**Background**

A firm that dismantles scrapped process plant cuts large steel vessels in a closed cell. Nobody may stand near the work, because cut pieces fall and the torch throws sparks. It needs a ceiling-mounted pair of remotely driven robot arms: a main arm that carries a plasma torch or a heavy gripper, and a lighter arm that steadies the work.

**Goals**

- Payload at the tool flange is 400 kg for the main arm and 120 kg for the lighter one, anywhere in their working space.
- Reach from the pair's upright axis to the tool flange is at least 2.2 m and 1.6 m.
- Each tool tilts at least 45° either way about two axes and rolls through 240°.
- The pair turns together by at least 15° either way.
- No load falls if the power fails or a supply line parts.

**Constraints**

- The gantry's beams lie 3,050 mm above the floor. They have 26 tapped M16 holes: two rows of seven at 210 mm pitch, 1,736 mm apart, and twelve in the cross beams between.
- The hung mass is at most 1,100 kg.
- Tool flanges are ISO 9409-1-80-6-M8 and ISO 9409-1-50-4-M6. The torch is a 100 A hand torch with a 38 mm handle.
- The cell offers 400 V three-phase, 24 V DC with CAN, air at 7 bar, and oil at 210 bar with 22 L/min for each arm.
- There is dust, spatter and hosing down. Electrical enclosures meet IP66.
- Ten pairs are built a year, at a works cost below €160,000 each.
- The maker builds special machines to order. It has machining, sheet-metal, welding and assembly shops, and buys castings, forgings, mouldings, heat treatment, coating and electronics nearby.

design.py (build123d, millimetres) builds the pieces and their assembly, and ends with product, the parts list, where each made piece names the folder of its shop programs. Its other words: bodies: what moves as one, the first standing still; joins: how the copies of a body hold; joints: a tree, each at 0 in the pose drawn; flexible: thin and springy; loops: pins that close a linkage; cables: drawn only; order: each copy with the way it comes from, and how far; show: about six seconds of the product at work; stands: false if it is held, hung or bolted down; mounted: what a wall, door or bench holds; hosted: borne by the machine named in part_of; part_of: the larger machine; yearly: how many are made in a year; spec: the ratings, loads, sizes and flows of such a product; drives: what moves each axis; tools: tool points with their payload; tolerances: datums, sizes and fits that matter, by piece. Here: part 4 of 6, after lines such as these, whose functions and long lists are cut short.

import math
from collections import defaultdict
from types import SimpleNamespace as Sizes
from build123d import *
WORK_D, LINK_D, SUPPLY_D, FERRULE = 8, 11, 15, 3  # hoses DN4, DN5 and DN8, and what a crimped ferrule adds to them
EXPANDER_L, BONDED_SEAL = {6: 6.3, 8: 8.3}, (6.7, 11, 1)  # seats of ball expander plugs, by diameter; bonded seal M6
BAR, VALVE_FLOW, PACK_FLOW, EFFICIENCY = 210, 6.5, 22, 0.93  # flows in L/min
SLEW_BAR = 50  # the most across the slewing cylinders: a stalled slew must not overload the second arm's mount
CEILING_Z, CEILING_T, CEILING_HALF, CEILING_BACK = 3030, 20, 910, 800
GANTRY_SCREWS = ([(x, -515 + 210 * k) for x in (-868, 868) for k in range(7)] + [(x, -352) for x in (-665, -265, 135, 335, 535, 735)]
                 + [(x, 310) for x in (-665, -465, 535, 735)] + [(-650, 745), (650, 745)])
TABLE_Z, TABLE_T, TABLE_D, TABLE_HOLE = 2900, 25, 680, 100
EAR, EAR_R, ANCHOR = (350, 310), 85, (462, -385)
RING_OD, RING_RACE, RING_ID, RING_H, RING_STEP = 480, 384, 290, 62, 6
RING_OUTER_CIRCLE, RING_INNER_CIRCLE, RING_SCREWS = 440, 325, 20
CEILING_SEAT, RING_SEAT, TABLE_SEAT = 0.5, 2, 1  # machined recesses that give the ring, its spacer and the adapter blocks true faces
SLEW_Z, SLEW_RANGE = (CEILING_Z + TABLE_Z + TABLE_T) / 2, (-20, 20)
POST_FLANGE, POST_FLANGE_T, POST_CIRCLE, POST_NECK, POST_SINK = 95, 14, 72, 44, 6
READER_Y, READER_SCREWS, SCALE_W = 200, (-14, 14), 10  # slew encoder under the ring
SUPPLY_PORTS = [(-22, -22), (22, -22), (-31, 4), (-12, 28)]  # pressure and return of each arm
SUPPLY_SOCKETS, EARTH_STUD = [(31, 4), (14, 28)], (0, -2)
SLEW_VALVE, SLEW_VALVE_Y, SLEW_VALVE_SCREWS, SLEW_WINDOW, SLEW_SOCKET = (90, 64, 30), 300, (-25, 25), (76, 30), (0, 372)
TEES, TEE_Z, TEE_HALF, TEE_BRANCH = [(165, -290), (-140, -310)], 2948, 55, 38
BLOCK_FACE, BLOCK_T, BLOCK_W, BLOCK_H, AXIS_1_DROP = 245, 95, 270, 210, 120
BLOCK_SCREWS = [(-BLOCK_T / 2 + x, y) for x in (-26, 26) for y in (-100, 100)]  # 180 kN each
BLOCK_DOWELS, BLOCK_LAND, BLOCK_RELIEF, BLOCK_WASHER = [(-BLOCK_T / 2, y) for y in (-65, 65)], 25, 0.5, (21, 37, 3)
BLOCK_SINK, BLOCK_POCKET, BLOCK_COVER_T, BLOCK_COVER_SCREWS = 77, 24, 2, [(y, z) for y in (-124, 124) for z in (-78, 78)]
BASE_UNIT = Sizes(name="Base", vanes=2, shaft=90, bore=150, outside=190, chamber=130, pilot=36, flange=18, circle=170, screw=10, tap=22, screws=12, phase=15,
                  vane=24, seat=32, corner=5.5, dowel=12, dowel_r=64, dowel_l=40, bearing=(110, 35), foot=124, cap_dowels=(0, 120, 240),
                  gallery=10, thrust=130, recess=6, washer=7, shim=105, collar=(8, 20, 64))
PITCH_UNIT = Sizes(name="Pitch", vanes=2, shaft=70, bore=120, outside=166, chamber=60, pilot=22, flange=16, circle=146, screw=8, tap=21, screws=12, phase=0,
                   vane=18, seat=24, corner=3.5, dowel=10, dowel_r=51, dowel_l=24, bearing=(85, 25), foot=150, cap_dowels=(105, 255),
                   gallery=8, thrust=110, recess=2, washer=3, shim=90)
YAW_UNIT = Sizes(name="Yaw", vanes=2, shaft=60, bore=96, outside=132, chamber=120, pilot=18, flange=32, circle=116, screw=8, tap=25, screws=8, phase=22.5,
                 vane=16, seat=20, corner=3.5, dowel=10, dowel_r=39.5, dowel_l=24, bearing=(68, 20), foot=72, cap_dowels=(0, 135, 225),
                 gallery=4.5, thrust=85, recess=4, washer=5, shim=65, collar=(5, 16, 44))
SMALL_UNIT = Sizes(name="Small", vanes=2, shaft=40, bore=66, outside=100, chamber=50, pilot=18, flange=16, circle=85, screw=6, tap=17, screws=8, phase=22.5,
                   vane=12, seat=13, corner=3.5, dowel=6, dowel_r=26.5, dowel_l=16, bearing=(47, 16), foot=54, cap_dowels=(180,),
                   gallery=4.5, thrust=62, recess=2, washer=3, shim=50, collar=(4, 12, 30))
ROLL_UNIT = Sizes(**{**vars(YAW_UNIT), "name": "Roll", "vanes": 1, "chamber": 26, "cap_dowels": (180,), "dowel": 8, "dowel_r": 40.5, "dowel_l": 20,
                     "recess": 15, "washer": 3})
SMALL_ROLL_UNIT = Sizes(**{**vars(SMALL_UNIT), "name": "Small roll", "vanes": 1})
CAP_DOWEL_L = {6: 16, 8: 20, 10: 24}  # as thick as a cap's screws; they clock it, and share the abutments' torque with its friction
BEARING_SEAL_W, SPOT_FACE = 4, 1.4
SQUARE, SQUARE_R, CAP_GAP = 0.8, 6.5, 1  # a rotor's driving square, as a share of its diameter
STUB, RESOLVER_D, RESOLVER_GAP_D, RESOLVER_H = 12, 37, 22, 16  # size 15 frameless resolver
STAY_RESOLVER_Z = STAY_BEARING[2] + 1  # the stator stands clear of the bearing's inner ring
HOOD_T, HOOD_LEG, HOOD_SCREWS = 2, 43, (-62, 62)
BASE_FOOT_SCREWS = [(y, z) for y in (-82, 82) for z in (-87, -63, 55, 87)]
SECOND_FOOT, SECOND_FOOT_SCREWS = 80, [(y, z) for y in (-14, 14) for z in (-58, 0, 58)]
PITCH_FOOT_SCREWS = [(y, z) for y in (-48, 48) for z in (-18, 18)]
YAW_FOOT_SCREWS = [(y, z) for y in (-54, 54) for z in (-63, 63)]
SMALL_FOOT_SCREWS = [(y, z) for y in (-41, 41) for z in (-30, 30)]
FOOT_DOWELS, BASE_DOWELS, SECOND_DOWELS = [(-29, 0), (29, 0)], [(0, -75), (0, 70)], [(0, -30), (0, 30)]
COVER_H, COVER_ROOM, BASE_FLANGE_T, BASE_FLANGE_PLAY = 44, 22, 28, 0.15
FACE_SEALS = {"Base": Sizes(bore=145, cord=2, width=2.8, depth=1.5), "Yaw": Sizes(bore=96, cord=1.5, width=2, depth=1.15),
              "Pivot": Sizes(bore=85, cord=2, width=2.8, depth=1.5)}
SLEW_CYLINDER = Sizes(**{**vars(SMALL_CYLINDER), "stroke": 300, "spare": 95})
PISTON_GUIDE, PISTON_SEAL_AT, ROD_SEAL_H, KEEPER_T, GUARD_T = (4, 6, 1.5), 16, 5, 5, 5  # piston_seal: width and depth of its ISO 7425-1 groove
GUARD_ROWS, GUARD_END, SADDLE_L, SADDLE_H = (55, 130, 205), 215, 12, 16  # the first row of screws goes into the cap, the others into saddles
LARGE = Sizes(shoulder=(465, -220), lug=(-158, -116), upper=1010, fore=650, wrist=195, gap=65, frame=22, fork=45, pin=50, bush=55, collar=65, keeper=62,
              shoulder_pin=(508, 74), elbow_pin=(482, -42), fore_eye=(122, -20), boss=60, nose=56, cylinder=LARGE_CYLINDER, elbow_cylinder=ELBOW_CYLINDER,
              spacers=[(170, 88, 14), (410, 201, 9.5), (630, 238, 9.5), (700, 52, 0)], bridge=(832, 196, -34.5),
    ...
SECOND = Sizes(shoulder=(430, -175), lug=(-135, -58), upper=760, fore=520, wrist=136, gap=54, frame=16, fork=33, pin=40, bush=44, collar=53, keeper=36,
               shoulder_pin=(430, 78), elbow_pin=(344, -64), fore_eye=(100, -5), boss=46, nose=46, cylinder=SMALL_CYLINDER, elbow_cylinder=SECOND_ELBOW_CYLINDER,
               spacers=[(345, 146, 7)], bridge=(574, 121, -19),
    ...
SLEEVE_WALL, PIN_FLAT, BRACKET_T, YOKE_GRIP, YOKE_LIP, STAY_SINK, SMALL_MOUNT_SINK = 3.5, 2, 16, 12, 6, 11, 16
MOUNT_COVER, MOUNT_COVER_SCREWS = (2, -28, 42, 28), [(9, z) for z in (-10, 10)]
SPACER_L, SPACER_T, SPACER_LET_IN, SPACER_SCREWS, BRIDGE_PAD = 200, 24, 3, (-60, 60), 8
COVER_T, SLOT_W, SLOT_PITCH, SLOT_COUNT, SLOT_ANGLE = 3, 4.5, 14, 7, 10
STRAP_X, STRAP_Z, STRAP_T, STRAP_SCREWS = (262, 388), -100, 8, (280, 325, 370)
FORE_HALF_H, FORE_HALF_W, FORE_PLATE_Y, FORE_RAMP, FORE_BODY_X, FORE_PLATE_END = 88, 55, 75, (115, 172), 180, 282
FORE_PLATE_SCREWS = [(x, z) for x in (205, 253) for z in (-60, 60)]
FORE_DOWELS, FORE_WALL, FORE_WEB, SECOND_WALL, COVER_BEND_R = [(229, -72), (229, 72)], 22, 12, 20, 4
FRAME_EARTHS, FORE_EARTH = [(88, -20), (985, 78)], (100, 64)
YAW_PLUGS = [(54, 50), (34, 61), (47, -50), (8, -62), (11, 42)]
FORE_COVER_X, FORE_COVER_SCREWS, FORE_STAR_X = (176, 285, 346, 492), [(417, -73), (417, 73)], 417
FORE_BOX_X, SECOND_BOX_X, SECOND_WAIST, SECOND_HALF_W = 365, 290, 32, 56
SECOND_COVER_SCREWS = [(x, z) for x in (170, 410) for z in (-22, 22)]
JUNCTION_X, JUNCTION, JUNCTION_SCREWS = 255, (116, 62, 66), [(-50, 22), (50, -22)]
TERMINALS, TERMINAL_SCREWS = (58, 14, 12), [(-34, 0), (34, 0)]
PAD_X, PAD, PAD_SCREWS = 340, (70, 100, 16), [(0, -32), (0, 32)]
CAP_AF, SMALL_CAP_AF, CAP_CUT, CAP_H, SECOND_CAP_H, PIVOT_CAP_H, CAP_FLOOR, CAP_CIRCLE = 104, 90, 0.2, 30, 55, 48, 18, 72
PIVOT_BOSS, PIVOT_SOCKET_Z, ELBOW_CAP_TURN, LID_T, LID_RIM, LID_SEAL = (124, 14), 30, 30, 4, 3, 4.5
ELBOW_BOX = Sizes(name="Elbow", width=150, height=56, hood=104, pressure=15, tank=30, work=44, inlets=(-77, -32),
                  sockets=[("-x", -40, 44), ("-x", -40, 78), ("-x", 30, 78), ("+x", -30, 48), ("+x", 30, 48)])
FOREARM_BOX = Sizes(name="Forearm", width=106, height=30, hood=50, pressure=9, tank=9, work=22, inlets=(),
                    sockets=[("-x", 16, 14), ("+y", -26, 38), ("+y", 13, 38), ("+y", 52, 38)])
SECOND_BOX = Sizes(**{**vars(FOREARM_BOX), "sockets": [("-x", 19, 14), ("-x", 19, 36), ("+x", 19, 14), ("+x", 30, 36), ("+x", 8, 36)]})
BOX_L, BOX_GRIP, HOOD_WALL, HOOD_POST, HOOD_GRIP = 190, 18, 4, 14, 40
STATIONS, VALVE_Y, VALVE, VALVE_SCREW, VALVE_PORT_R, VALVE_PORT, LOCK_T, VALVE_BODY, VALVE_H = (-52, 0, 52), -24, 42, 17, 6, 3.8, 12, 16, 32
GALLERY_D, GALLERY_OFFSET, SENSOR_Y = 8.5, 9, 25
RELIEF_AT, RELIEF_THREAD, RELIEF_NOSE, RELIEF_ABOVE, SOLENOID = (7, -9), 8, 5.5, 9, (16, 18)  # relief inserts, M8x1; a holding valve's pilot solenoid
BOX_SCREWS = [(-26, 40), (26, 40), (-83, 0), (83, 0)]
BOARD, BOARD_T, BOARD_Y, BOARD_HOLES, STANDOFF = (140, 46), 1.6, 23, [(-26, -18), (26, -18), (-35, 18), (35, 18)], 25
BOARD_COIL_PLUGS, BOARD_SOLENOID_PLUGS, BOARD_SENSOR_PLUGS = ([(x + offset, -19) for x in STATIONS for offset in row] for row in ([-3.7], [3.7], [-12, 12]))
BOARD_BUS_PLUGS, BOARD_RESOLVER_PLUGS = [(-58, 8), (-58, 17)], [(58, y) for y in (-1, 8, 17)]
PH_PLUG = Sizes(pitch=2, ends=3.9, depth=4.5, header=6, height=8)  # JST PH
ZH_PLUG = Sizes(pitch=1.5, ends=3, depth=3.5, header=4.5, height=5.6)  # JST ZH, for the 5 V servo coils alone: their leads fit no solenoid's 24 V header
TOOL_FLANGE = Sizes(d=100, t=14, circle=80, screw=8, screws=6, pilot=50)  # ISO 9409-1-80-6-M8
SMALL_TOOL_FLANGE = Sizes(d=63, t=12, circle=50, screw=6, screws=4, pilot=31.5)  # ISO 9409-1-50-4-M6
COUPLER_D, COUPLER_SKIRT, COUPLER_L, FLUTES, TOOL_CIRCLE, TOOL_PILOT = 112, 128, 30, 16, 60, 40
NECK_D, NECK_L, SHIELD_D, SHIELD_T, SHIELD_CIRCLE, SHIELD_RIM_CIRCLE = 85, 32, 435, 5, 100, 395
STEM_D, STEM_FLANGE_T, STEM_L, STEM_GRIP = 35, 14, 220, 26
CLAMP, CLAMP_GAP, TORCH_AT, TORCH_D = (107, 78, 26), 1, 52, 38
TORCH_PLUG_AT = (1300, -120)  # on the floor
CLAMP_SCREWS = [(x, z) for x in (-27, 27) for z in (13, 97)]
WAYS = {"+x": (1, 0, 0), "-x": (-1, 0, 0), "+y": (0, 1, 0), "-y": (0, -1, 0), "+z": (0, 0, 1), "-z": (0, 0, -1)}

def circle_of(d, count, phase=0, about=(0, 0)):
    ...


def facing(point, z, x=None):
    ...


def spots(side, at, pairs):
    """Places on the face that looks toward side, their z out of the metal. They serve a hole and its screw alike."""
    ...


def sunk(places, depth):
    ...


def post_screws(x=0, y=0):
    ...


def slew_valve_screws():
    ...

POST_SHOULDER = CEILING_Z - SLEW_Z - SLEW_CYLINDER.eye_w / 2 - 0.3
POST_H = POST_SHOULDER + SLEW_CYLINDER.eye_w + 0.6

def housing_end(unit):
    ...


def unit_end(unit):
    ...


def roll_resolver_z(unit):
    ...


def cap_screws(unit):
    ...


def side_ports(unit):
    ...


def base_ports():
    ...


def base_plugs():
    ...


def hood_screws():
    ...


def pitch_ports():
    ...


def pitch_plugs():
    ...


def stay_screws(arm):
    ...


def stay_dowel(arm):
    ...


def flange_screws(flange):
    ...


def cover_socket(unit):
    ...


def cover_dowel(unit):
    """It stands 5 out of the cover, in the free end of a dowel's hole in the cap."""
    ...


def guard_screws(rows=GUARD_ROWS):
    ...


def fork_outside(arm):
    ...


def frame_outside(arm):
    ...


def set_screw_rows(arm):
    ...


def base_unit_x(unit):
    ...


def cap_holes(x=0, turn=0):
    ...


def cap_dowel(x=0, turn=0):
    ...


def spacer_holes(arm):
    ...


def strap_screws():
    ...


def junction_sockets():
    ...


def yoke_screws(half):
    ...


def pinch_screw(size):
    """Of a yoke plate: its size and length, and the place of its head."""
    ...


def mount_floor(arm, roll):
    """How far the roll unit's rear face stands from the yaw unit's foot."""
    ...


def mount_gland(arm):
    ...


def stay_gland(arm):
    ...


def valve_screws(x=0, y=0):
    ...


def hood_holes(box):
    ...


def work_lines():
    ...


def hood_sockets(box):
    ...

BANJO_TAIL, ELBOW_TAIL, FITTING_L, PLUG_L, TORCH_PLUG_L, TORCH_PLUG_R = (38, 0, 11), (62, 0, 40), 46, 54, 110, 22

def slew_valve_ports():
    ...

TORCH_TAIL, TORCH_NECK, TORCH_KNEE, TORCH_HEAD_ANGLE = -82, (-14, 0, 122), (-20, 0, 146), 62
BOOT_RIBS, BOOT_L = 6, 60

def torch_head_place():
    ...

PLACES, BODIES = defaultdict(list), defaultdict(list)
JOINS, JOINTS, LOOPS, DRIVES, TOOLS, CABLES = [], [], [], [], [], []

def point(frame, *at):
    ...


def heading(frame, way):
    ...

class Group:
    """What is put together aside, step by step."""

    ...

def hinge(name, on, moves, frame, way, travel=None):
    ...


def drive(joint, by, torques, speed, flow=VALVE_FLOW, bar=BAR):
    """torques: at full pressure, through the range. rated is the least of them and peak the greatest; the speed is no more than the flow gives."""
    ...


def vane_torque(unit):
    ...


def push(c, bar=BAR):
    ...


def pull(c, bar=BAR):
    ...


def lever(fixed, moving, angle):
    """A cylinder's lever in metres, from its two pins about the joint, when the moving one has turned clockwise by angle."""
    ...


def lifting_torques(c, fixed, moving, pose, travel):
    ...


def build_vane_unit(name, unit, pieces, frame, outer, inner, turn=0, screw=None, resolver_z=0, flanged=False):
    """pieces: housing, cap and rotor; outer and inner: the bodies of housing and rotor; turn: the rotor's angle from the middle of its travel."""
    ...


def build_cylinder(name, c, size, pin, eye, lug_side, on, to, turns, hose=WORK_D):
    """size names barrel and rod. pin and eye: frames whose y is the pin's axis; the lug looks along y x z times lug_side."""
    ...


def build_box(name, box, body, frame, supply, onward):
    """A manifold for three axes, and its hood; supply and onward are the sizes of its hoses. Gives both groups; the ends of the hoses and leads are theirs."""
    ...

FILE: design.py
def fit_box(group, name, box, body, frame, supply, onward=None):
    base, lid = build_box(name, box, body, frame, supply, onward)
    top = frame * Pos(0, 0, box.height)
    board = top * Pos(0, BOARD_Y, STANDOFF)
    valves = [(x, VALVE_Y) for x in STATIONS]
    group.take(base, frame, "+z", 120)
    group.put("Bonded seal", body, frame, spots("+z", BOX_GRIP, BOX_SCREWS), travel=60)
    group.screws(6, 30, body, frame, spots("+z", BOX_GRIP + BONDED_SEAL[2], BOX_SCREWS))
    group.put("Pressure sensor", body, top, spots("+z", 0, [(x, SENSOR_Y) for x in work_lines()]), travel=40)
    group.put("Board standoff", body, board, spots("+z", -STANDOFF, BOARD_HOLES), travel=40)
    group.put("Holding valve", body, top, spots("+z", 0, valves), travel=60)
    group.put("Servo valve", body, top, spots("+z", LOCK_T, valves), travel=60)
    group.screws(4, 35, body, top, spots("+z", LOCK_T + VALVE_BODY, [p for at in valves for p in valve_screws(*at)]))
    card = Group(f"{name} controller")
    bare = card.put("Controller board", body, board)
    for kind, places in (("Coil", BOARD_COIL_PLUGS), ("Solenoid", BOARD_SOLENOID_PLUGS), ("Sensor", BOARD_SENSOR_PLUGS), ("Resolver", BOARD_RESOLVER_PLUGS),
                         ("Bus", BOARD_BUS_PLUGS)):
        card.fix(f"{kind} plug", bare, "solder", body, board, spots("+z", BOARD_T, places))  # only the header is soldered; its plug pulls out
    group.take(card, frame, "+z", 60)
    group.screws(3, 6, body, board, spots("+z", BOARD_T, BOARD_HOLES))
    group.put(f"{box.name} hood seal", body, top, travel=120)
    group.take(lid, frame, "+z", 120)
    group.screws(4, 50, body, top, spots("+z", HOOD_GRIP + 1, hood_holes(box)))
    return Sizes(box=box, body=body, top=top, board=board, inlets=base.inlets, outlets=base.outlets, work=base.work, leads=lid.leads)


def fit_cap(group, piece, body, frame, height=CAP_H):
    """A joint's cap with its lid. Gives the end of the resolver's lead."""
    resolver, small = piece.lower().endswith("pivot cap"), piece.startswith("Small")
    if resolver:
        pinned = Group(f"{piece.lower()} {len(PLACES[piece]) + 1}")
        cap = pinned.put(piece, body, frame)
        pinned.face_seal(FACE_SEALS["Pivot"], body, frame)
        pinned.dowels(6, 16, cap, body, frame, spots("-z", 0, cap_dowel()))
        group.take(pinned, frame, "+z", 60)
    else:
        cap = group.put(piece, body, frame, travel=60)
    group.screws(5, 30, body, frame, spots("+z", CAP_FLOOR, cap_holes()))
    if resolver:
        group.fix("Resolver stator", cap, "glue", body, frame * Pos(0, 0, CAP_FLOOR - RESOLVER_H))
    seal = group.put("Small lid seal" if small else "Lid seal", body, frame * Pos(0, 0, height - LID_T), travel=20)
    JOINS.append([seal, cap, "press"])  # seal and lid hold by the rubber's squeeze, and are prised out
    group.fix("Small cap lid" if small else "Cap lid", seal, "press", body, frame * Pos(0, 0, height - LID_T), travel=20)
    return group.connectors(body, frame, spots("+x", CAP_AF / 2, [(0, PIVOT_SOCKET_Z)]))[0] if resolver else None


def fit_stay(group, arm, n, body, inner, frame):
    stay = Group(f"{body} stay")
    copy = stay.put(n("Sensor stay"), body, frame)
    stay.fix("Resolver stator", copy, "glue", body, frame * Pos(0, 0, STAY_RESOLVER_Z), way="-z", travel=80)
    stay.bearing(("Stay bearing outer", "Stay bearing inner"), copy, "glue", (body, inner), frame, "-z")
    stay.dowels(6, 16, copy, body, frame, spots("-z", -arm.stay[3], stay_dowel(arm)))
    end = stay.gland(body, frame, stay_gland(arm))
    group.take(stay, frame, "+z", 80)
    group.screws(8, arm.stay_screw[1], body, frame, spots("+z", arm.stay[4] - STAY_SINK, stay_screws(arm)))
    return end


def fit_yoke_plate(group, piece, size, rotor, body, frame):
    screw, length, head = pinch_screw(size)
    group.fix(piece, rotor, "clamp", body, frame, travel=70)
    group.screws(screw, length, body, frame, head)


def fit_pivot(group, arm, n, inner, outer, fork, link, screw_side):
    """The pin through a fork and the frames round it, with the resolver on one end and a cover on the other."""
    at, face = fork * facing((0, 0, 0), "-y", screw_side), frame_outside(arm)
    pin = group.put(n("Pivot pin"), inner, at)
    group.screws(8, 20, inner, fork, spots(screw_side, WAYS[screw_side][0] * (arm.pin / 2 - PIN_FLAT + 20), set_screw_rows(arm)), "Set screw")
    group.fix("Resolver rotor", pin, "glue", inner, at * Pos(0, 0, face + CAP_FLOOR - RESOLVER_H))
    back = link * facing((0, face, 0), "+y")
    group.put("Pin cover", outer, back, travel=60)
    group.screws(5, 30, outer, back, spots("+z", CAP_FLOOR, cap_holes()))
    return fit_cap(group, n("Pivot cap"), outer, link * facing((0, -face, 0), "-y"), PIVOT_CAP_H)


def sleeves(width):
    return [facing((0, s * (width / 2 + 0.2), 0), side) for s, side in ((1, "+y"), (-1, "-y"))]


def fit_eye_pin(group, arm, n, body, frame, way):
    """Pins a cylinder's eye into a fork; the sleeves come in from way."""
    c = arm.cylinder
    group.put(n("Fork sleeve"), body, frame * Rot(0, way, 0), sleeves(c.eye_w), way="+x", travel=130)
    group.put(n("Eye pin"), body, frame * facing((0, 0, 0), "-y"), travel=160)
    back = frame * facing((0, fork_outside(arm) + 0.3, 0), "+y")
    group.put(n("Keeper"), body, back, travel=40)
    group.screws(10, 25, body, back, [Pos(0, 0, KEEPER_T)])


def build_wrist(arm, n, b, yoke, ends):
    """Yaw and roll units in their yoke, whose frame is given. n and b name this arm's pieces and bodies."""
    large = arm is LARGE
    yaw, roll = (YAW_UNIT, ROLL_UNIT) if large else (SMALL_UNIT, SMALL_ROLL_UNIT)
    wrist = yoke * Pos(arm.wrist, 0, 0) * Rot(0, 0, arm.pose["yaw"])
    mount, floor, stay_z = wrist * Pos(yaw.foot, 0, 0), mount_floor(arm, roll), arm.mount[2] + arm.stay[3]
    at_roll = mount * facing((floor + unit_end(roll), 0, 0), "-x", "+z")
    group = build_vane_unit(b("wrist"), yaw, ("Yaw housing", "Yaw end cap", "Yaw rotor") if large else ("Small housing", "Small end cap", "Small rotor"),
                            wrist, b("wrist"), b("yoke"), -arm.pose["yaw"], (45, 45) if large else (25, 25), stay_z + STAY_RESOLVER_Z)
    if large:
        group.screws(5, 6, b("wrist"), wrist, spots("-y", -yaw.outside / 2, YAW_PLUGS), "Bright screw")
    ends.yaw = group.banjos(b("wrist"), wrist, sunk(side_ports(yaw), SPOT_FACE), (-30, 30) if large else (-40, -40),
                            screw="Burst valve" if large else "Burst valve 2")
    group.dowels(10, 24, group.housing, b("wrist"), wrist, spots("+x", yaw.foot, FOOT_DOWELS))
    block = group.put(n("Roll mount"), b("wrist"), mount, way="+x", travel=60)
    group.screws(*(10, 65) if large else (8, 30), b("wrist"), mount, spots("+x", arm.mount[0] - (0 if large else SMALL_MOUNT_SINK),
            YAW_FOOT_SCREWS if large else SMALL_FOOT_SCREWS))
    if large:
        side = mount * Pos(0, -arm.mount[1], 0)
        group.put("Mount cover", b("wrist"), side, way="-y", travel=30)
        group.screws(3, 6, b("wrist"), side, spots("-y", -HOOD_T, MOUNT_COVER_SCREWS))
    ends.roll_lead = group.gland(b("wrist"), mount, mount_gland(arm))
    group.fix("Resolver stator", block, "glue", b("wrist"), at_roll * Pos(0, 0, roll_resolver_z(roll)), way="-z")
    unit = build_vane_unit(b("roll unit"), roll, (n("Roll housing"), n("Roll end cap"), n("Roll rotor")), at_roll, b("wrist"), b("tool"),
            resolver_z=roll_resolver_z(roll), flanged=True)
    group.take(unit, mount, "+x", 80)
    group.screws(roll.screw, 130, b("wrist"), at_roll, spots("-z", roll.screw - unit_end(roll), cap_screws(roll)))
    ends.roll = group.banjos(b("wrist"), at_roll, sunk(side_ports(roll), SPOT_FACE), (-55, -125 if large else -60), screw="Burst valve 2")
    plates = [yoke * facing((arm.wrist, 0, s * (unit_end(yaw) + CAP_GAP)), side, "-x") for s, side in ((1, "+z"), (-1, "-z"))]
    near = arm.wrist - sum(arm.yoke) / 2
    for plate in plates:
        fit_yoke_plate(group, "Yoke arm" if large else "Second yoke plate", arm.yoke_arm, group.rotor, b("yoke"), plate)
    group.put(n("Yoke base"), b("yoke"), yoke, way="-y", travel=200)
    for plate in plates:
        group.screws(8, 25, b("yoke"), plate, spots("+z", arm.rebate + YOKE_GRIP, [(near, y) for y in yoke_screws(arm.yoke_arm[0])]))
    ends.yaw_lead = fit_stay(group, arm, n, b("wrist"), b("yoke"), wrist * Pos(0, 0, stay_z))
    fit_cap(group, "Wrist cap" if large else "Small wrist cap", b("yoke"), plates[1] * Pos(0, 0, arm.yoke_arm[1]))
    hinge(b("wrist yaw"), b("yoke"), b("wrist"), wrist, "+z", [s * 50 - arm.pose["yaw"] for s in (-1, 1)])
    hinge(b("tool roll"), b("wrist"), b("tool"), at_roll, "-z", (-135, 135))
    drive(b("wrist yaw"), [group.housing, group.rotor], [vane_torque(yaw)], 35)
    drive(b("tool roll"), [unit.housing, unit.rotor], [vane_torque(roll)], 75)
    ends.wrist, ends.rotor = wrist, unit.rotor
    ends.flange = at_roll * facing((0, 0, -unit_end(roll) - CAP_GAP - (TOOL_FLANGE if large else SMALL_TOOL_FLANGE).t), "-z")
    return group


def build_forearm(arm, n, b, fore, ends):
    large, body = arm is LARGE, b("forearm")
    pitch = PITCH_UNIT if large else SMALL_UNIT
    at_pitch, yoke = fore * facing((arm.fore, 0, 0), "+y", "-x"), fore * Pos(arm.fore, 0, 0) * Rot(0, arm.pose["pitch"], 0)
    stay_z = (housing_end(pitch) if large else SECOND_HALF_W) + arm.stay[3]
    group = Group(b("forearm"))
    beam = group.put("Forearm body" if large else "Second forearm", body, fore)
    unit = build_vane_unit(b("pitch unit"), pitch, ("Pitch housing", "Pitch end cap", "Pitch rotor") if large else ("Small housing", "Small end cap", "Small rotor"),
                           at_pitch, body, b("yoke"), arm.pose["pitch"], (25, 25), stay_z + STAY_RESOLVER_Z)
    unit.dowels(10, 24, unit.housing, body, at_pitch, spots("+x", pitch.foot, FOOT_DOWELS))
    if large:
        unit.fix("Expander plug 6", unit.housing, "press", body, at_pitch, pitch_plugs())
    group.take(unit, fore, "+x", 60)
    group.screws(*(12, 45) if large else (8, 35), body, at_pitch,
                 spots("+x", pitch.foot + (FORE_WALL if large else SECOND_WALL), PITCH_FOOT_SCREWS if large else SMALL_FOOT_SCREWS))
    if large:
        group.sideways(Vector(heading(at_pitch, "+z")) * math.copysign(150, z) for _, z in PITCH_FOOT_SCREWS)
    for s, side in ((-1, "-y"), (1, "+y")):
        if large:
            group.dowels(10, 24, beam, body, fore, spots(side, s * FORE_HALF_W, FORE_DOWELS))
            group.put("Near forearm plate" if s < 0 else "Far forearm plate", body, fore, way=side, travel=60)
            group.put("Forearm cover", body, fore * Rot(90 + 90 * s, 0, 0), way="-y", travel=60)
            heads = spots(side, s * (FORE_PLATE_Y + COVER_T), FORE_PLATE_SCREWS)
            group.put("Washer M12", body, fore, heads, travel=20)
            group.screws(12, 40, body, fore, sunk(heads, -2.5))
            group.screws(8, 16, body, fore, spots(side, s * (FORE_HALF_W + COVER_T), FORE_COVER_SCREWS), "Black screw")
        else:
            group.put("Second forearm cover" if s < 0 else "Second forearm bright cover", body, fore * Pos(0, s * (SECOND_HALF_W + COVER_T / 2) - COVER_T / 2, 0),
                    way=side, travel=40)
            group.screws(5, 12, body, fore, spots(side, s * (SECOND_HALF_W + COVER_T), SECOND_COVER_SCREWS), "Button screw")
    if large:
        ends.fore_earth = group.earth(body, fore, spots("+y", fork_outside(arm), [FORE_EARTH])[0] * Rot(0, 0, -90))
    else:
        pad, side = fore * facing((PAD_X, 0, -SECOND_WAIST), "-z"), fore * facing((JUNCTION_X, -SECOND_HALF_W - COVER_T, 0), "-y")
        group.put("Stow pad", body, pad, travel=60)
        group.screws(6, 20, body, pad, spots("+z", PAD[2] - 7, PAD_SCREWS))
        group.put("Terminal strip", body, side, travel=40)
        group.screws(3, 6, body, side, spots("+z", 2, TERMINAL_SCREWS))
        group.put("Junction box seal", body, side, travel=80)
        group.put("Junction box", body, side, travel=80)
        group.screws(4, 50, body, side, spots("+z", HOOD_GRIP, JUNCTION_SCREWS))
        ends.junction, ends.junction_box = group.connectors(body, side, junction_sockets()[:1])[0], side
        group.put("Panel socket", body, side, junction_sockets()[1:], travel=20)  # the outlet for a tool
        group.put("Socket cap", body, side, junction_sockets()[1:], travel=20)
    cheeks = [yoke * facing((0, s * (unit_end(pitch) + CAP_GAP), 0), side) for s, side in ((1, "+y"), (-1, "-y"))]
    plate = "Yoke cheek" if large else "Second yoke plate"
    fit_yoke_plate(group, plate, arm.cheek, unit.rotor, b("yoke"), cheeks[0])
    ends.pitch = group.banjos(body, at_pitch, pitch_ports() if large else sunk(side_ports(pitch), SPOT_FACE), (0, 0),
                              screw="Burst valve" if large else "Burst valve 2")
    hinge(b("wrist pitch"), body, b("yoke"), yoke, "+y", [s * 50 - arm.pose["pitch"] for s in (-1, 1)])
    drive(b("wrist pitch"), [unit.housing, unit.rotor], [vane_torque(pitch)], 35)
    group.take(build_wrist(arm, n, b, yoke, ends), yoke, "-y", arm.rebate + 1)
    group.sideways([Vector(heading(yoke, "+x")) * 80])
    fit_yoke_plate(group, plate, arm.cheek, unit.rotor, b("yoke"), cheeks[1])
    for cheek in cheeks:
        group.screws(8, 25, b("yoke"), cheek, spots("+z", arm.rebate + YOKE_GRIP, [(sum(arm.yoke) / 2, y) for y in yoke_screws(arm.cheek[0])]))
    ends.pitch_lead = fit_stay(group, arm, n, body, b("yoke"), at_pitch * Pos(0, 0, stay_z))
    fit_cap(group, n("Wrist cap"), b("yoke"), cheeks[1] * Pos(0, 0, arm.cheek[1]), CAP_H if large else SECOND_CAP_H)
    ends.fore_box = fit_box(group, b("forearm"), FOREARM_BOX if large else SECOND_BOX, body,
            fore * (Pos(FORE_BOX_X, 0, FORE_HALF_H) if large else Pos(SECOND_BOX_X, 0, SECOND_WAIST)), SUPPLY_D if large else LINK_D)
    ends.yoke = yoke
    return group


def build_upper_arm(arm, n, b, upper, cylinders, ends):
    large, body, c = arm is LARGE, b("upper arm"), arm.cylinder
    pivots, pins = [(0, 0), (arm.upper, 0)], [upper * Pos(x, 0, z) for x, z in (arm.shoulder_pin, arm.elbow_pin)]
    bridge = upper * Pos(arm.bridge[0], 0, arm.bridge[1]) * Rot(0, -arm.bridge[2], 0)
    group, near = Group(b("upper arm")), Group(b("near frame"))
    for half, piece, side, y in ((group, "Far frame", "-y", arm.gap), (near, "Near frame", "+y", -arm.gap)):
        half.fix(n("Pivot bush"), half.put(n(piece), body, upper), "press", body, upper, spots(side, y, pivots))
    group.put(n("Frame spacer"), body, upper, [Pos(x, 0, z) * Rot(0, -angle, 0) for x, z, angle in arm.spacers], way="-y", travel=40)
    group.put(n("Manifold bridge"), body, bridge, way="-y", travel=160)
    for pin, cylinder in zip(pins, cylinders):
        group.put(n("Frame pin"), body, pin * facing((0, 0, 0), "-y"), travel=200)
        group.put(n("Frame sleeve"), body, pin, sleeves(c.cap_eye_w)[:1], way="-z", travel=200)
        group.take(cylinder, upper, "-y")
        group.put(n("Frame sleeve"), body, pin, sleeves(c.cap_eye_w)[1:], travel=100)
    group.take(near, upper, "-y", 60)
    for s, side in ((-1, "-y"), (1, "+y")):
        face, screw = s * frame_outside(arm), 10 if large else 8
        group.screws(screw, 30 if large else 20, body, upper, sunk(spots(side, face, spacer_holes(arm)), screw + 0.5))
        group.put("Upper arm cover" if large else "Second upper cover", body, upper * Pos(0, face + (s - 1) * COVER_T / 2, 0), way=side, travel=40)
        heads = spots(side, face + s * COVER_T, arm.cover_screws)
        if large:
            group.put("Cover washer", body, upper, heads, travel=20)
        group.screws(8, 16, body, upper, sunk(heads, -2 * large), "Button screw")
    if large:
        ends.earths = [group.earth(body, upper, place) for place in spots("+y", frame_outside(arm), FRAME_EARTHS)]
    else:
        group.put("Frame strap", body, upper, way="-z", travel=60)
        group.screws(6, 20, body, upper, sunk(strap_screws(), -STRAP_T))
    ends.upper_box = fit_box(group, b("elbow"), ELBOW_BOX if large else SECOND_BOX, body, bridge * Pos(0, 0, SPACER_T / 2 + BRIDGE_PAD), SUPPLY_D,
                             SUPPLY_D if large else LINK_D)
    return group


def build_arm(arm, bearing):
    """One arm on its adapter block, at a bearing round the turntable. Gives its group, and its frames and the ends of its lines."""
    large, c, ends = arm is LARGE, arm.cylinder, Sizes()
    n = lambda piece: piece if large else "Second " + piece.lower()
    b = lambda name: name if large else "second " + name
    unit = BASE_UNIT if large else YAW_UNIT
    root = Rot(0, 0, bearing) * Pos(0, 0, TABLE_Z - AXIS_1_DROP)
    base = root * Rot(arm.pose["base"], 0, 0)
    at_unit, bracket = base * facing((base_unit_x(unit), 0, 0), "+x", "-z"), base * Pos(arm.shoulder[0], 0, arm.shoulder[1])
    upper = bracket * Rot(0, arm.pose["shoulder"], 0)
    fore = upper * Pos(arm.upper, 0, 0) * Rot(0, arm.pose["elbow"], 0)
    lug, fore_eye = bracket * Pos(arm.lug[0], 0, arm.lug[1]), fore * Pos(arm.fore_eye[0], 0, arm.fore_eye[1])
    shoulder_pin, elbow_pin = (upper * Pos(x, 0, z) for x, z in (arm.shoulder_pin, arm.elbow_pin))
    hinge(b("base"), "turntable", b("base"), at_unit, "+z", [s * 50 - arm.pose["base"] for s in (-1, 1)])
    hinge(b("shoulder"), b("base"), b("upper arm"), upper, "+y", arm.shoulder_range)
    hinge(b("elbow"), b("upper arm"), b("forearm"), fore, "+y", arm.elbow_range)

    group = build_vane_unit(b("arm"), unit, (n("Base housing"), "Base end cap" if large else "Yaw end cap", n("Base rotor")), at_unit, b("base"), "turntable",
                            -arm.pose["base"], [25 if large else 45], unit_end(unit) + COVER_ROOM, flanged=True)
    at_cover, cover = at_unit * Pos(0, 0, unit_end(unit)), Group(b("sensor cover"))
    shell, (dowel_at, dowel_depth), dowel_l = cover.put(n("Sensor cover"), b("base"), at_cover), cover_dowel(unit), CAP_DOWEL_L[unit.screw]
    cover.fix("Resolver stator", shell, "glue", b("base"), at_cover * Pos(0, 0, COVER_ROOM), way="-z")
    cover.face_seal(FACE_SEALS[unit.name], b("base"), at_cover)
    cover.dowels(unit.screw, dowel_l, shell, b("base"), at_cover, sunk(dowel_at, dowel_depth - dowel_l / 2))
    group.take(cover, at_unit, "+z", 80)
    group.screws(unit.screw, 70 if large else 90, b("base"), at_cover, spots("+z", COVER_H - unit.screw, cap_screws(unit)))
    ends.base_lead, = group.connectors(b("base"), at_cover, cover_socket(unit))
    if large:
        group.fix("Expander plug 8", group.housing, "press", b("base"), at_unit, base_plugs())
        ends.base_hoses = (group.fittings(f"Hose fitting {LINK_D}", b("base"), at_unit, group.guarded(b("base"), at_unit, base_ports()[:1]))
                           + group.banjos(b("base"), at_unit, base_ports()[1:], [-70], LINK_D))
        group.put("Base hood", b("base"), at_unit, way="-x", travel=80)
        group.screws(5, 12, b("base"), at_unit, sunk(hood_screws(), -2), "Button screw")
    else:
        ends.base_hoses = group.banjos(b("base"), at_unit, sunk(side_ports(unit), SPOT_FACE), (-115, -90), screw="Burst valve 5")
    block, flange = root * Pos(BLOCK_FACE, 0, 0), arm.flange
    holder = group.put(n("Adapter block"), "turntable", block, way="-x", travel=60)
    group.dowels(12, 40, holder, "turntable", block, spots("+z", AXIS_1_DROP + TABLE_SEAT - BLOCK_RELIEF, BLOCK_DOWELS))
    group.screws(flange.screw, 80, "turntable", block, spots("-x", flange.screw + 1 - BLOCK_T, flange_screws(flange)))
    group.put("Block cover", "turntable", block * Pos(-BLOCK_T, 0, 0), way="-x", travel=30)
    group.screws(5, 12, "turntable", block, spots("-x", -BLOCK_T - BLOCK_COVER_T, BLOCK_COVER_SCREWS), "Bright screw")
    foot = unit.foot if large else SECOND_FOOT
    group.dowels(10, 24, group.housing, b("base"), at_unit, spots("+x", foot, BASE_DOWELS if large else SECOND_DOWELS))
    group.put("Shoulder bracket" if large else "Second bracket", b("base"), bracket, way="-z", travel=60)
    group.screws(*(12, 40) if large else (10, 30), b("base"), at_unit, spots("+x", foot + BRACKET_T, BASE_FOOT_SCREWS if large else SECOND_FOOT_SCREWS))
    drive(b("base"), [group.housing, group.rotor], [vane_torque(unit)], 20)

    if large:
        lift = build_cylinder("shoulder", c, c.name, shoulder_pin, lug, 1, "upper arm", "base", (-90, -90))
    else:
        lift = build_cylinder("second shoulder", c, c.name, lug, shoulder_pin, -1, "second base", "second upper arm", (90, 90))
        guard, tube = Group("guard and saddles"), "second shoulder barrel"
        guard.put("Cylinder guard", tube, lift.frame)
        guard.put("Guard saddle", tube, lift.frame, [Pos(0, 0, z) for z in GUARD_ROWS[1:]], way="+x", travel=40)
        guard.screws(4, 12, tube, lift.frame, sunk(guard_screws(GUARD_ROWS[1:]), -GUARD_T))
        lift.take(guard, lift.frame, "-x", 40)
        lift.screws(4, 12, tube, lift.frame, sunk(guard_screws(GUARD_ROWS[:1]), -GUARD_T))
    bend = build_cylinder(b("elbow"), arm.elbow_cylinder, "Elbow" if large else c.name, elbow_pin, fore_eye, -1, b("upper arm"), b("forearm"), (90, -90))
    ends.lift, ends.bend = lift, bend
    group.take(build_upper_arm(arm, n, b, upper, (lift, bend), ends), lift.frame, "-z" if large else "+z", 400)
    ends.shoulder_lead = fit_pivot(group, arm, n, b("base"), b("upper arm"), bracket, upper, "+x")
    fit_eye_pin(group, arm, n, b("base"), lug, 150)
    drive(b("shoulder"), lift.by, lifting_torques(c, arm.lug, arm.shoulder_pin, arm.pose["shoulder"], arm.shoulder_range), 15)
    anchor = (arm.elbow_pin[0] - arm.upper, arm.elbow_pin[1])
    drive(b("elbow"), bend.by, lifting_torques(c, anchor, arm.fore_eye, arm.pose["elbow"], arm.elbow_range), 15)
    group.take(build_forearm(arm, n, b, fore, ends), bend.frame, "+z", 300)
    ends.elbow_lead = fit_pivot(group, arm, n, b("forearm"), b("upper arm"), fore, upper * Pos(arm.upper, 0, 0) * Rot(0, -ELBOW_CAP_TURN, 0), "-x")
    fit_eye_pin(group, arm, n, b("forearm"), fore_eye, -90)
    ends.base, ends.upper, ends.fore, ends.block, ends.cover = base, upper, fore, block, at_cover
    return group, ends


def fit_tool(group, ends):
    flange, neck = ends.flange, ends.flange * Pos(0, 0, COUPLER_L)
    stem = neck * Pos(0, 0, NECK_L)
    clamp = stem * Pos(0, 0, STEM_L - STEM_GRIP)
    torch = clamp * facing((0, 0, TORCH_AT), "-x", "+z")
    coupler = Group("coupler and dowel")
    coupler.dowels(8, 20, coupler.put("Tool coupler", "tool", flange), "tool", flange, spots("-z", 0, [(TOOL_FLANGE.circle / 2, 0)]))
    group.take(coupler, flange, "+z", 40)
    group.screws(8, 30, "tool", flange, spots("+z", COUPLER_L - 12, flange_screws(TOOL_FLANGE)))
    group.put("Tool neck", "tool", neck, travel=40)
    tool = Group("stem and shield")
    tool.put("Tool stem", "tool", stem)
    tool.put("Shield", "tool", stem * Pos(0, 0, -SHIELD_T), way="-z", travel=40)
    tool.screws(5, 12, "tool", stem, spots("-z", -SHIELD_T, circle_of(SHIELD_CIRCLE, 4, 45)), "Button screw")
    group.take(tool, stem, "+z", 40)
    group.screws(8, 60, "tool", stem, spots("+z", STEM_FLANGE_T, circle_of(TOOL_CIRCLE, 6)))
    jaw = group.put("Clamp base", "tool", clamp * Rot(0, 0, 180), way="+y", travel=60)
    group.dowels(8, 20, jaw, "tool", clamp, spots("-y", 10 - CLAMP[2], [(0, STEM_GRIP / 2)]))
    sleeved = Group("torch and sleeve")
    parts = [sleeved.put(f"Torch {part}", "tool", torch * (torch_head_place() if part == "nozzle" else Location()))
             for part in ("handle", "head", "trigger", "nozzle", "boot")]
    sleeved.steps = [{"put": parts}]
    liner = sleeved.put("Torch sleeve", "tool", torch, way="-z", travel=200)
    group.take(sleeved, clamp, "+y", 60)
    lid = group.put("Clamp lid", "tool", clamp, way="+y", travel=60)
    group.screws(6, 40, "tool", clamp, spots("+y", CLAMP[2] - 6, CLAMP_SCREWS))
    JOINS.extend([[liner, parts[0], "press"], [jaw, liner, "clamp"], [lid, liner, "clamp"]])
    TOOLS.append({"on": ends.rotor, "at": point(flange), "payload_kg": 400})  # less at full stretch: see the load chart
    ends.torch = ("tool", torch * facing((0, 0, TORCH_TAIL - BOOT_L), "-z"))


def fit_post(group, body, post, screw):
    group.put("Cylinder post", body, post, travel=40)
    group.screws(10, screw, body, post, spots("+z", POST_FLANGE_T - POST_SINK, post_screws()))
    group.put("Post washer", body, post * facing((0, 0, POST_SHOULDER), "-z"), way="-z", travel=60)
    return post


def fit_post_keeper(group, body, post):
    group.put("Second keeper", body, post * Pos(0, 0, POST_H), travel=40)
    group.screws(10, 25, body, post, [Pos(0, 0, POST_H + KEEPER_T)])


def build_robot():
    robot, ends = Group("robot"), Sizes(slew=[])
    ceiling, table = Pos(0, 0, CEILING_Z), Pos(0, 0, TABLE_Z)
    outer_ring, spacer_at = ceiling * Pos(0, 0, CEILING_SEAT - RING_H), table * Pos(0, 0, TABLE_T - RING_SEAT)
    robot.put("Ceiling plate", "ceiling", ceiling)
    robot.screws(16, 50, "ceiling", ceiling, spots("-z", 0, GANTRY_SCREWS), "Gantry screw")  # into the gantry's beams
    ends.earth = robot.earth("ceiling", ceiling, spots("-z", CEILING_SEAT, [EARTH_STUD])[0] * Rot(0, 0, 90))
    ends.supply = robot.fittings("Bulkhead fitting", "ceiling", ceiling, spots("-z", CEILING_SEAT, SUPPLY_PORTS))
    robot.put("Bulkhead nut", "ceiling", ceiling, spots("+z", CEILING_T, SUPPLY_PORTS), travel=30)
    ends.bus = robot.connectors("ceiling", ceiling, spots("-z", CEILING_SEAT, SUPPLY_SOCKETS) + spots("-z", 0, [SLEW_SOCKET]))
    robot.put("Slew relief valve", "ceiling", ceiling, way="-z", travel=40)
    robot.screws(6, 40, "ceiling", ceiling, spots("-z", 6 - SLEW_VALVE[2], slew_valve_screws()))
    ends.slew_supply = robot.fittings(f"Hose fitting {LINK_D}", "ceiling", ceiling, slew_valve_ports())
    rings = [robot.put("Slewing ring outer", "ceiling", outer_ring, way="-z", travel=100),
             robot.put("Slewing ring inner", "turntable", outer_ring * Pos(0, 0, -RING_STEP), way="-z", travel=100)]
    robot.steps[-2:] = [{**robot.steps[-1], "put": rings}]
    robot.screws(12, 80, "ceiling", outer_ring, spots("-z", 0, circle_of(RING_OUTER_CIRCLE, RING_SCREWS, 9)))
    carrier = robot.put("Ring spacer", "turntable", spacer_at, way="-z", travel=60)
    robot.fix("Slew encoder scale", carrier, "glue", "turntable", outer_ring * Pos(0, 0, -20), way="-z")
    robot.put("Slew encoder reader", "ceiling", outer_ring, way="-z", travel=60)
    robot.screws(4, 30, "ceiling", outer_ring, spots("-z", -22, [(x, READER_Y) for x in READER_SCREWS]))
    hinge("slew", "ceiling", "turntable", outer_ring * Pos(0, 0, (RING_H - RING_STEP) / 2), "+z", SLEW_RANGE)
    turntable, anchors = Group("turntable and cylinders"), []
    turntable.put("Turntable", "turntable", table)
    for side, s in (("right", 1), ("left", -1)):
        anchor, ear = (s * ANCHOR[0], ANCHOR[1]), (s * EAR[0], EAR[1])
        pin, eye = (Pos(*p, SLEW_Z) * Rot(90, 0, 0) for p in (anchor, ear))
        anchors.append(fit_post(robot, "ceiling", facing((*anchor, CEILING_Z), "-z"), 25))
        post = fit_post(turntable, "turntable", Pos(*ear, TABLE_Z + TABLE_T), 20)
        ends.slew.append(build_cylinder(f"{side} slew", SLEW_CYLINDER, "Slew", pin, eye, -s, "ceiling", "turntable", [-90], SUPPLY_D))
        turntable.take(ends.slew[-1], table, "+z", 100)
        fit_post_keeper(turntable, "turntable", post)
    robot.take(turntable, table, "-z", 150)
    robot.screws(12, 70, "turntable", table, spots("-z", 13, circle_of(RING_INNER_CIRCLE, RING_SCREWS)))
    for post in anchors:
        fit_post_keeper(robot, "ceiling", post)
    robot.put("Hose tee", "ceiling", Pos(0, 0, TEE_Z), [Pos(*at) for at in TEES], way="-y", travel=200)
    torques = [push(SLEW_CYLINDER, SLEW_BAR) * lever(ANCHOR, EAR, a) + pull(SLEW_CYLINDER, SLEW_BAR) * lever(ANCHOR, EAR, -a)
               for a in range(SLEW_RANGE[0], SLEW_RANGE[1] + 1)]
    drive("slew", ends.slew[0].by, torques, 10, PACK_FLOW, SLEW_BAR)  # one cylinder pushes while the other pulls; only the right one is named
    for arm, bearing in ((LARGE, 0), (SECOND, 90)):
        group, lines = build_arm(arm, bearing)
        heads = spots("-z", AXIS_1_DROP - BLOCK_H + BLOCK_SINK, BLOCK_SCREWS)
        robot.take(group, Location(), "-z", 100)
        robot.put("Washer M20", "turntable", lines.block, heads, travel=100)
        robot.screws(20, 160, "turntable", lines.block, sunk(heads, -BLOCK_WASHER[2]))
        setattr(ends, "large" if arm is LARGE else "second", lines)
    fit_tool(robot, ends.large)
    floor_plug = facing((*TORCH_PLUG_AT, TORCH_PLUG_R), "-x")
    robot.put("Torch connector", "ceiling", floor_plug, way="-z", travel=100)
    ends.torch_plug = ("ceiling", floor_plug * Pos(0, 0, TORCH_PLUG_L))
    TOOLS.append({"on": ends.second.rotor, "at": point(ends.second.flange), "payload_kg": 120})
    return robot, ends


ROBOT, ENDS = build_robot()


# ================================================================ hoses and cables
SUPPLY_HOSE, LINK_HOSE, WORK_HOSE, BUS_CABLE, SENSOR_CABLE = ((d, "black rubber") for d in (15, 11, 8, 7, 5))
EARTH_WIRE, GREEN_CABLE, WHITE_CABLE, PINK_CABLE = (6, "#b9b83c plastic"), (5, "#2f9a8c plastic"), (5, "white plastic"), (6, "#c9a9b2 plastic")
TORCH_LEAD, TIE_WIRE = (20, "black rubber"), (2.5, "black plastic")
PIGTAIL, WIRE_PAIR, THREE_WIRES = (1.8, "grey plastic"), (1.1, "red plastic"), (1.1, "blue plastic")


def via(link, *points):
    body, frame = link
    return [(body, point(frame, *at)) for at in points]


def end_at(link, at, way):
    return link[0], link[1] * facing(at, way)


def line(kind, start, way, end):
    """A hose or cable that leaves its ends squarely and runs evenly through the points of its way."""
    stops = [(start[0], point(start[1])), *way, (end[0], point(end[1]))]
    legs = [(Vector(b) - Vector(a)).normalized() for (_, a), (_, b) in zip(stops, stops[1:])]
    headings = [heading(start[1], "+z"), *[[round(v, 4) for v in (a + b).normalized()] for a, b in zip(legs, legs[1:])], heading(end[1], "-z")]
    CABLES.append({"d": kind[0], "finish": kind[1], "through": [[*stop, toward] for stop, toward in zip(stops, headings)]})

def wire_box(unit):
    """Valves, pressure sensors and sockets to the plugs of the controller. The sockets' leads are long enough to plug in with the hood held off"""
    inside, top = (unit.body, unit.top), STANDOFF + BOARD_T + PH_PLUG.height
    coils = [end_at(inside, (x, BOARD_Y + y, STANDOFF + BOARD_T + ZH_PLUG.height), "+z") for x, y in BOARD_COIL_PLUGS]
    solenoids, sensors, resolvers, bus = ([end_at(inside, (x, BOARD_Y + y, top), "+z") for x, y in plugs]
                                          for plugs in (BOARD_SOLENOID_PLUGS, BOARD_SENSOR_PLUGS, BOARD_RESOLVER_PLUGS, BOARD_BUS_PLUGS))
    for k, x in enumerate(STATIONS):
        coil, solenoid = end_at(inside, (x, VALVE_Y + 16, top + 5), "+y"), end_at(inside, (x, -1.5, SOLENOID[0] + 1), "+z")
        line(WIRE_PAIR, coil, via(inside, (x - 2, 0, top + 6)), coils[k])
        line(WIRE_PAIR, solenoid, via(inside, (x, -1.5, 26), (x + 2, -7, top + 3), (x + 3, 0, top + 7)), solenoids[k])
        for s, plug in zip((-1, 1), sensors[2 * k:]):
            sensor = end_at(inside, (x + s * GALLERY_OFFSET, SENSOR_Y - 5, 15), "-y")
            line(THREE_WIRES, sensor, via(inside, (x + s * 9, 3, 16), (x + s * 10, -1.5, 26), (x + s * 11, -7, top + 5), (x + s * 12, 0, top + 8)), plug)
    sockets = [(unit.body, unit.top * socket * Rot(180, 0, 0)) for socket in sunk(hood_sockets(unit.box), HOOD_WALL)]
    if unit.box is ELBOW_BOX:
        line(PIGTAIL, sockets[0], via(inside, (-66, -39, 48), (-8, -25, 76), (-9, 15, 86), (-47, 31, 64)), bus[0])
        line(PIGTAIL, sockets[1], via(inside, (-20, -35, 90), (42, 6, 77)), resolvers[0])
        line(PIGTAIL, sockets[2], via(inside, (-18, 41, 95), (41, 35, 81)), resolvers[1])
        line(PIGTAIL, sockets[3], via(inside, (17, -24, 54), (2, 18, 71), (41, 41, 67)), resolvers[2])
        line(PIGTAIL, sockets[4], via(inside, (53, 43, 59), (0, 59, 81), (-46, 46, 67)), bus[1])
    elif unit.box is FOREARM_BOX:
        line(PIGTAIL, sockets[0], via(inside, (-77, 16, 21), (-61, 14, 38), (-25, 8, 43), (-12, 28, 40), (-29, 43, 40), (-53, 33, 43)), bus[0])
        line(PIGTAIL, sockets[1], via(inside, (-23, 32, 37), (-8, 11, 36), (22, 6, 36), (52, 19, 44)), resolvers[0])
        line(PIGTAIL, sockets[2], via(inside, (5, 35, 37), (-30, 35, 34), (-30, 11, 31), (13, 16, 31), (52, 29, 44)), resolvers[1])
        line(PIGTAIL, sockets[3], via(inside, (41, 33, 40), (5, 47, 44), (-11, 33, 40), (6, 18, 32), (52, 38, 43)), resolvers[2])
    else:
        line(PIGTAIL, sockets[0], via(inside, (-77, 18, 22), (-62, 14, 36), (-25, 6, 41), (-7, 29, 36), (-27, 47, 38), (-53, 34, 43)), bus[0])
        line(PIGTAIL, sockets[1], via(inside, (-58, 16, 42), (24, 15, 40), (52, 21, 43)), resolvers[0])
        line(PIGTAIL, sockets[2], via(inside, (79, 23, 17), (70, 39, 31), (59, 45, 38), (15, 46, 42), (-38, 45, 44), (-53, 41, 43)), bus[1])
        line(PIGTAIL, sockets[3], via(inside, (64, 26, 36), (12, 6, 38), (-2, 32, 35), (24, 45, 37), (52, 41, 44)), resolvers[2])
        line(PIGTAIL, sockets[4], via(inside, (63, 10, 36), (3, 6, 37), (-8, 26, 40), (16, 41, 37), (53, 32, 43)), resolvers[1])


def lay_slew_lines():
    """Each tee feeds the piston side of one cylinder and the rod side of the other."""
    ceiling, (right, left) = ("ceiling", Location()), (cylinder.ends for cylinder in ENDS.slew)
    (a_left, a_right, a_branch), (b_left, b_right, b_branch) = (
        [end_at(ceiling, (x + u, y + v, TEE_Z), way) for u, v, way in ((-TEE_HALF, 0, "-x"), (TEE_HALF, 0, "+x"), (0, TEE_BRANCH, "+y"))] for x, y in TEES)
    line(SUPPLY_HOSE, right[0], via(ceiling, (666, -267, 2976), (686, -150, 2974), (612, -66, 2984), (507, -98, 3015), (421, -202, 3015), (337, -266, 2980)),
         a_right)
    line(SUPPLY_HOSE, left[0], via(ceiling, (-667, -267, 2977), (-689, -148, 2976), (-613, -67, 2984), (-508, -100, 3015), (-431, -193, 3016),
         (-331, -281, 2975)), b_left)
    line(SUPPLY_HOSE, right[1], via(ceiling, (483, -130, 2994), (470, -195, 3009), (430, -258, 3016), (330, -320, 2998), (149, -329, 2953)), b_right)
    line(SUPPLY_HOSE, left[1], via(ceiling, (-488, -132, 2993), (-474, -196, 3008), (-426, -250, 3016), (-299, -287, 3002), (-120, -286, 2969),
         (20, -289, 2952)), a_left)
    line(LINK_HOSE, a_branch, via(ceiling, (178, -186, 2952), (242, -66, 2978), (265, 80, 3005), (208, 242, 3014)), ENDS.slew_supply[0])
    line(LINK_HOSE, b_branch, via(ceiling, (-155, -205, 2951), (-243, -71, 2976), (-268, 81, 3004), (-208, 243, 3014)), ENDS.slew_supply[1])
    reader = end_at(ceiling, (0, READER_Y + 8, CEILING_Z - RING_H - 14), "+y")
    line(SENSOR_CABLE, reader, via(ceiling, (0, 345, 2948)), ENDS.bus[2])


def links_of(arm, prefix=""):
    frames = {"base": Location(), "upper arm": arm.upper, "forearm": arm.fore, "yoke": arm.yoke, "wrist": arm.wrist}
    return [("turntable", Location())] + [(prefix + body, frame) for body, frame in frames.items()]


def lay_large_arm_lines(arm):
    table, base, upper, fore, yoke, wrist = links_of(arm)
    box, small = arm.upper_box, arm.fore_box
    line(SUPPLY_HOSE, ENDS.supply[0], via(table, (-28, -24, 2900), (-120, -54, 2786), (-214, -80, 2655), (-237, -107, 2510), (-134, -128, 2421))
         + via(base, (62, -138, 2463), (219, -138, 2483), (362, -134, 2445)) + via(upper, (194, -130, -52), (335, -125, 83), (519, -100, 259),
         (692, -111, 376)), box.inlets[0])
    line(SUPPLY_HOSE, ENDS.supply[1], via(table, (26, -35, 2888), (91, -219, 2629)) + via(base, (187, -411, 2427), (321, -522, 2321))
         + via(upper, (281, -545, -128), (403, -487, 11), (517, -349, 197), (614, -187, 314)), box.inlets[1])
    line(BUS_CABLE, ENDS.bus[0], via(table, (35, -11, 2892), (123, -211, 2614)) + via(base, (209, -409, 2419), (334, -506, 2333))
         + via(upper, (270, -534, -118), (399, -485, 51), (539, -345, 263), (672, -147, 397)), box.leads[0])
    line(EARTH_WIRE, ENDS.earth, via(table, (1, -17, 2975), (8, -32, 2919), (51, -82, 2817), (101, -146, 2646), (178, -115, 2517))
         + via(base, (227, -13, 2462), (277, 103, 2470), (378, 188, 2499)) + via(upper, (52, 179, -33)), arm.earths[0])
    line(EARTH_WIRE, arm.earths[1], via(upper, (1018, 138, 78), (1087, 124, 56)) + via(fore, (16, 112, 104), (81, 111, 83)), arm.fore_earth)
    # base, shoulder and elbow
    line(LINK_HOSE, arm.base_hoses[0], via(base, (603, -236, 2562)) + via(upper, (180, -332, 72), (336, -401, 65), (491, -363, 204), (593, -274, 263)),
         box.work[0])
    line(LINK_HOSE, arm.base_hoses[1], via(base, (544, 126, 2712), (683, 199, 2742), (750, 256, 2682))
         + via(upper, (232, 275, 208), (462, 244, 161), (659, 304, 219), (780, 242, 253)), box.work[1])
    line(WORK_HOSE, box.work[2], via(upper, (825, 210, 259), (776, 196, 335), (754, 98, 320), (737, 42, 253), (686, 19, 197), (603, 9, 163), (542, 4, 147)),
         arm.lift.ends[0])
    line(WORK_HOSE, box.work[3], via(upper, (843, 240, 263), (789, 199, 369), (770, 65, 318), (741, 13, 254), (688, -12, 207), (565, -25, 160),
         (428, -16, 123), (328, -6, 74)), arm.lift.ends[1])
    line(WORK_HOSE, box.work[4], via(upper, (914, 168, 175), (962, 133, 141), (964, 60, 127), (907, -2, 99), (800, -23, 30), (720, -17, 2), (640, -4, -1)),
         arm.bend.ends[0])
    line(WORK_HOSE, box.work[5], via(upper, (940, 176, 171), (996, 135, 135), (981, 64, 115), (921, 26, 102), (828, 18, 100), (684, 29, 121), (592, 25, 53),
         (715, 3, -11)), arm.bend.ends[1])
    line(BUS_CABLE, arm.base_lead, via(base, (652, -144, 2757), (612, -229, 2667), (543, -324, 2579))
         + via(upper, (133, -372, 39), (308, -352, 73), (422, -317, 160), (599, -232, 341), (693, -136, 399)), box.leads[1])
    line(BUS_CABLE, arm.shoulder_lead, via(upper, (150, -112, 11), (213, -120, 92), (317, -97, 156), (486, -88, 245), (639, 2, 374), (730, 25, 425)), box.leads[2])
    line(BUS_CABLE, arm.elbow_lead, via(upper, (1153, -100, 91), (1233, -75, 106), (1200, -50, 157), (1110, -35, 174)), box.leads[3])
    # across the elbow
    line(SUPPLY_HOSE, box.outlets[0], via(upper, (1073, -51, 98), (1209, -148, 7)) + via(fore, (141, -87, 261)), small.inlets[0])
    line(SUPPLY_HOSE, box.outlets[1], via(upper, (1124, 40, 99), (1235, 3, 38)) + via(fore, (105, -16, 267)), small.inlets[1])
    line(BUS_CABLE, box.leads[4], via(upper, (1168, 20, 112), (1255, 10, 21)) + via(fore, (118, 8, 248), (152, 12, 149)), small.leads[0])
    # wrist
    line(WORK_HOSE, small.work[0], via(fore, (329, 178, 48), (405, 131, -44), (484, 79, -69)), arm.pitch[0])
    line(WORK_HOSE, small.work[1], via(fore, (359, 163, 68), (443, 119, 47), (508, 74, 66)), arm.pitch[1])
    line(WORK_HOSE, small.work[2], via(fore, (396, 176, 74), (529, 210, 9)) + via(yoke, (32, 232, -33), (155, 243, -32))
         + via(wrist, (76, 200, -22), (92, 121, -28)), arm.yaw[0])
    line(WORK_HOSE, small.work[3], via(fore, (411, 174, 87), (526, 216, 60)) + via(yoke, (33, 239, 37), (156, 246, 27))
         + via(wrist, (77, 199, 11), (91, 118, 18)), arm.yaw[1])
    line(WORK_HOSE, small.work[4], via(fore, (429, 176, 77), (511, 251, 34)) + via(yoke, (22, 282, -3), (127, 220, -5))
         + via(wrist, (29, 105, 12)), arm.roll[0])
    line(WORK_HOSE, small.work[5], via(fore, (446, 179, 76), (530, 243, 20)) + via(yoke, (12, 229, -21), (124, 138, -24))
         + via(wrist, (11, 94, -27)), arm.roll[1])
    line(SENSOR_CABLE, small.leads[1], via(fore, (383, 180, 122), (489, 164, 84), (553, 147, 85)), arm.pitch_lead)
    line(SENSOR_CABLE, small.leads[2], via(fore, (404, 182, 129), (520, 235, 56)) + via(yoke, (31, 248, 39), (139, 196, 85))
         + via(wrist, (2, 113, 151)), arm.yaw_lead)
    line(GREEN_CABLE, small.leads[3], via(fore, (441, 174, 137), (538, 208, 62)) + via(yoke, (30, 185, 45), (171, 140, 70))
         + via(wrist, (100, 81, 104), (187, 59, 110), (256, 93, 59), (225, 161, 5), (121, 151, 3)), arm.roll_lead)


def lay_second_arm_lines(arm):
    table, base, upper, fore, yoke, wrist = links_of(arm, "second ")
    box, small = arm.upper_box, arm.fore_box
    line(SUPPLY_HOSE, ENDS.supply[2], via(table, (-37, 0, 2888), (-116, -4, 2704), (-206, 242, 2565)) + via(base, (-160, 539, 2556))
         + via(upper, (430, 131, 148), (465, 189, 342), (469, 60, 372), (483, 2, 308)), box.inlets[1])
    line(SUPPLY_HOSE, ENDS.supply[3], via(table, (-17, 30, 2904), (-79, 54, 2701), (-116, 262, 2582)) + via(base, (-132, 561, 2520))
         + via(upper, (489, 126, 146), (517, 173, 340), (489, 39, 372), (491, -26, 323)), box.inlets[0])
    line(PINK_CABLE, ENDS.bus[1], via(table, (4, 16, 2928), (-45, -45, 2848), (-95, -15, 2771), (-39, 37, 2745), (52, 73, 2783), (135, 123, 2724),
         (167, 214, 2723)) + via(base, (124, 478, 2766)) + via(upper, (172, -57, 299), (347, -1, 325), (397, 21, 284)), box.leads[0])
    line(WORK_HOSE, box.work[0], via(upper, (535, 54, 286), (444, 45, 371), (275, 14, 508), (51, 55, 445), (2, 73, 243)), arm.base_hoses[1])
    line(WORK_HOSE, box.work[1], via(upper, (570, 57, 303), (505, 37, 446), (251, 21, 529), (9, 45, 441), (-110, 69, 274)), arm.base_hoses[0])
    line(WORK_HOSE, box.work[2], via(upper, (595, 67, 277), (521, 61, 310), (470, 45, 210), (431, 41, 126), (252, 46, 82), (117, 27, 17), (55, 11, -11),
         (11, 3, -24)), arm.lift.ends[0])
    line(WORK_HOSE, box.work[3], via(upper, (594, 76, 249), (505, 68, 249), (467, 33, 181), (432, 24, 133), (320, 9, 119)), arm.lift.ends[1])
    line(WORK_HOSE, box.work[4], via(upper, (689, 57, 207), (738, 42, 163), (717, 29, 89), (650, 21, 41), (535, 9, 5), (476, 2, -4)), arm.bend.ends[0])
    line(WORK_HOSE, box.work[5], via(upper, (711, 60, 197), (744, 46, 139), (694, 36, 84), (634, 29, 73), (563, 17, 61), (547, 3, 13)), arm.bend.ends[1])
    line(SENSOR_CABLE, arm.base_lead, via(upper, (66, -20, 305), (94, -16, 451), (237, -11, 527), (335, -3, 426), (356, 7, 294)), box.leads[1])
    line(WHITE_CABLE, arm.shoulder_lead, via(upper, (200, -130, 20), (420, -140, 60), (640, -125, 90), (780, -60, 120), (790, -10, 138)), box.leads[4])
    line(SENSOR_CABLE, arm.elbow_lead, via(upper, (898, -66, 96), (864, 2, 128), (786, 27, 142)), box.leads[3])
    line(LINK_HOSE, box.outlets[0], via(upper, (850, -39, 88)) + via(fore, (4, -44, 192), (106, -46, 199)), small.inlets[0])
    line(LINK_HOSE, box.outlets[1], via(upper, (839, -18, 88)) + via(fore, (2, -15, 190), (105, -6, 199)), small.inlets[1])
    line(BUS_CABLE, box.leads[2], via(upper, (850, 30, 95)) + via(fore, (20, 22, 130), (90, 19, 85)), small.leads[0])
    line(SENSOR_CABLE, small.leads[2], via(fore, (516, 19, 140), (423, 5, 222), (259, -45, 172)), arm.junction)
    line(WORK_HOSE, small.work[0], via(fore, (249, 40, 141), (318, -44, 140), (379, -59, 99), (439, -39, 66)), arm.pitch[0])
    line(WORK_HOSE, small.work[1], via(fore, (275, 54, 123), (374, 49, 124), (413, 48, 87), (446, 37, 64)), arm.pitch[1])
    line(WORK_HOSE, small.work[2], via(fore, (283, 69, 185), (343, 68, 241), (459, 53, 242)) + via(wrist, (96, 70, 159), (110, 82, 70)), arm.yaw[0])
    line(WORK_HOSE, small.work[3], via(fore, (299, 63, 183), (358, 42, 253), (451, 28, 279)) + via(wrist, (101, 52, 199), (126, 71, 123)), arm.yaw[1])
    line(WORK_HOSE, small.work[4], via(fore, (326, 73, 198), (351, 0, 307), (462, -40, 303)) + via(wrist, (84, 32, 170), (101, 59, 90)), arm.roll[0])
    line(WORK_HOSE, small.work[5], via(fore, (346, 50, 162), (370, -12, 265), (452, -18, 297)) + via(wrist, (64, 26, 194), (70, 37, 166)), arm.roll[1])
    line(SENSOR_CABLE, small.leads[1], via(fore, (102, 17, 131), (160, 29, 171), (329, 36, 146), (470, 86, 106)), arm.pitch_lead)
    line(SENSOR_CABLE, small.leads[3], via(fore, (489, 17, 130), (477, -3, 218)) + via(wrist, (29, 37, 213), (41, 89, 182), (20, 87, 123)), arm.yaw_lead)
    line(SENSOR_CABLE, small.leads[4], via(fore, (484, 14, 129), (473, -6, 208)) + via(yoke, (124, -69, 154))
         + via(wrist, (9, -55, 33), (30, -67, -38), (58, -53, -129)), arm.roll_lead)
    inside = ("second forearm", arm.junction_box)
    for socket, x in zip(sunk(junction_sockets(), HOOD_WALL), (-20, 20)):
        line(PIGTAIL, (inside[0], arm.junction_box * socket * Rot(180, 0, 0)), [], end_at(inside, (x, 0, TERMINALS[2]), "+z"))


def lay_torch_lead(arm):
    """It hangs in a loop from the torch, is tied up under the forearm's hose ends, and falls to the floor; its slack there is left off"""
    room, fore, tool = (("ceiling", Location()), ("forearm", Location()), ("tool", Location()))
    line(TORCH_LEAD, arm.torch, via(tool, (289, 70, 665)) + via(fore, (452, 55, 625), (662, 34, 709), (835, 12, 895), (973, 32, 1141), (1034, 51, 1319),
         (1075, -41, 1372), (1087, -148, 1300)) + via(room, (1053, -126, 1009), (1027, -119, 627), (1018, -121, 300), (1068, -121, 74)), ENDS.torch_plug)
    sides = [end_at(hose_end, (0, s * 7.5, -22), way) for hose_end, s, way in zip(arm.fore_box.inlets, (-1, 1), ("-y", "+y"))]
    line(TIE_WIRE, sides[0], via(fore, (1062, -40, 1380), (1074, -40, 1358), (1090, -40, 1381)), sides[1])


lay_slew_lines()
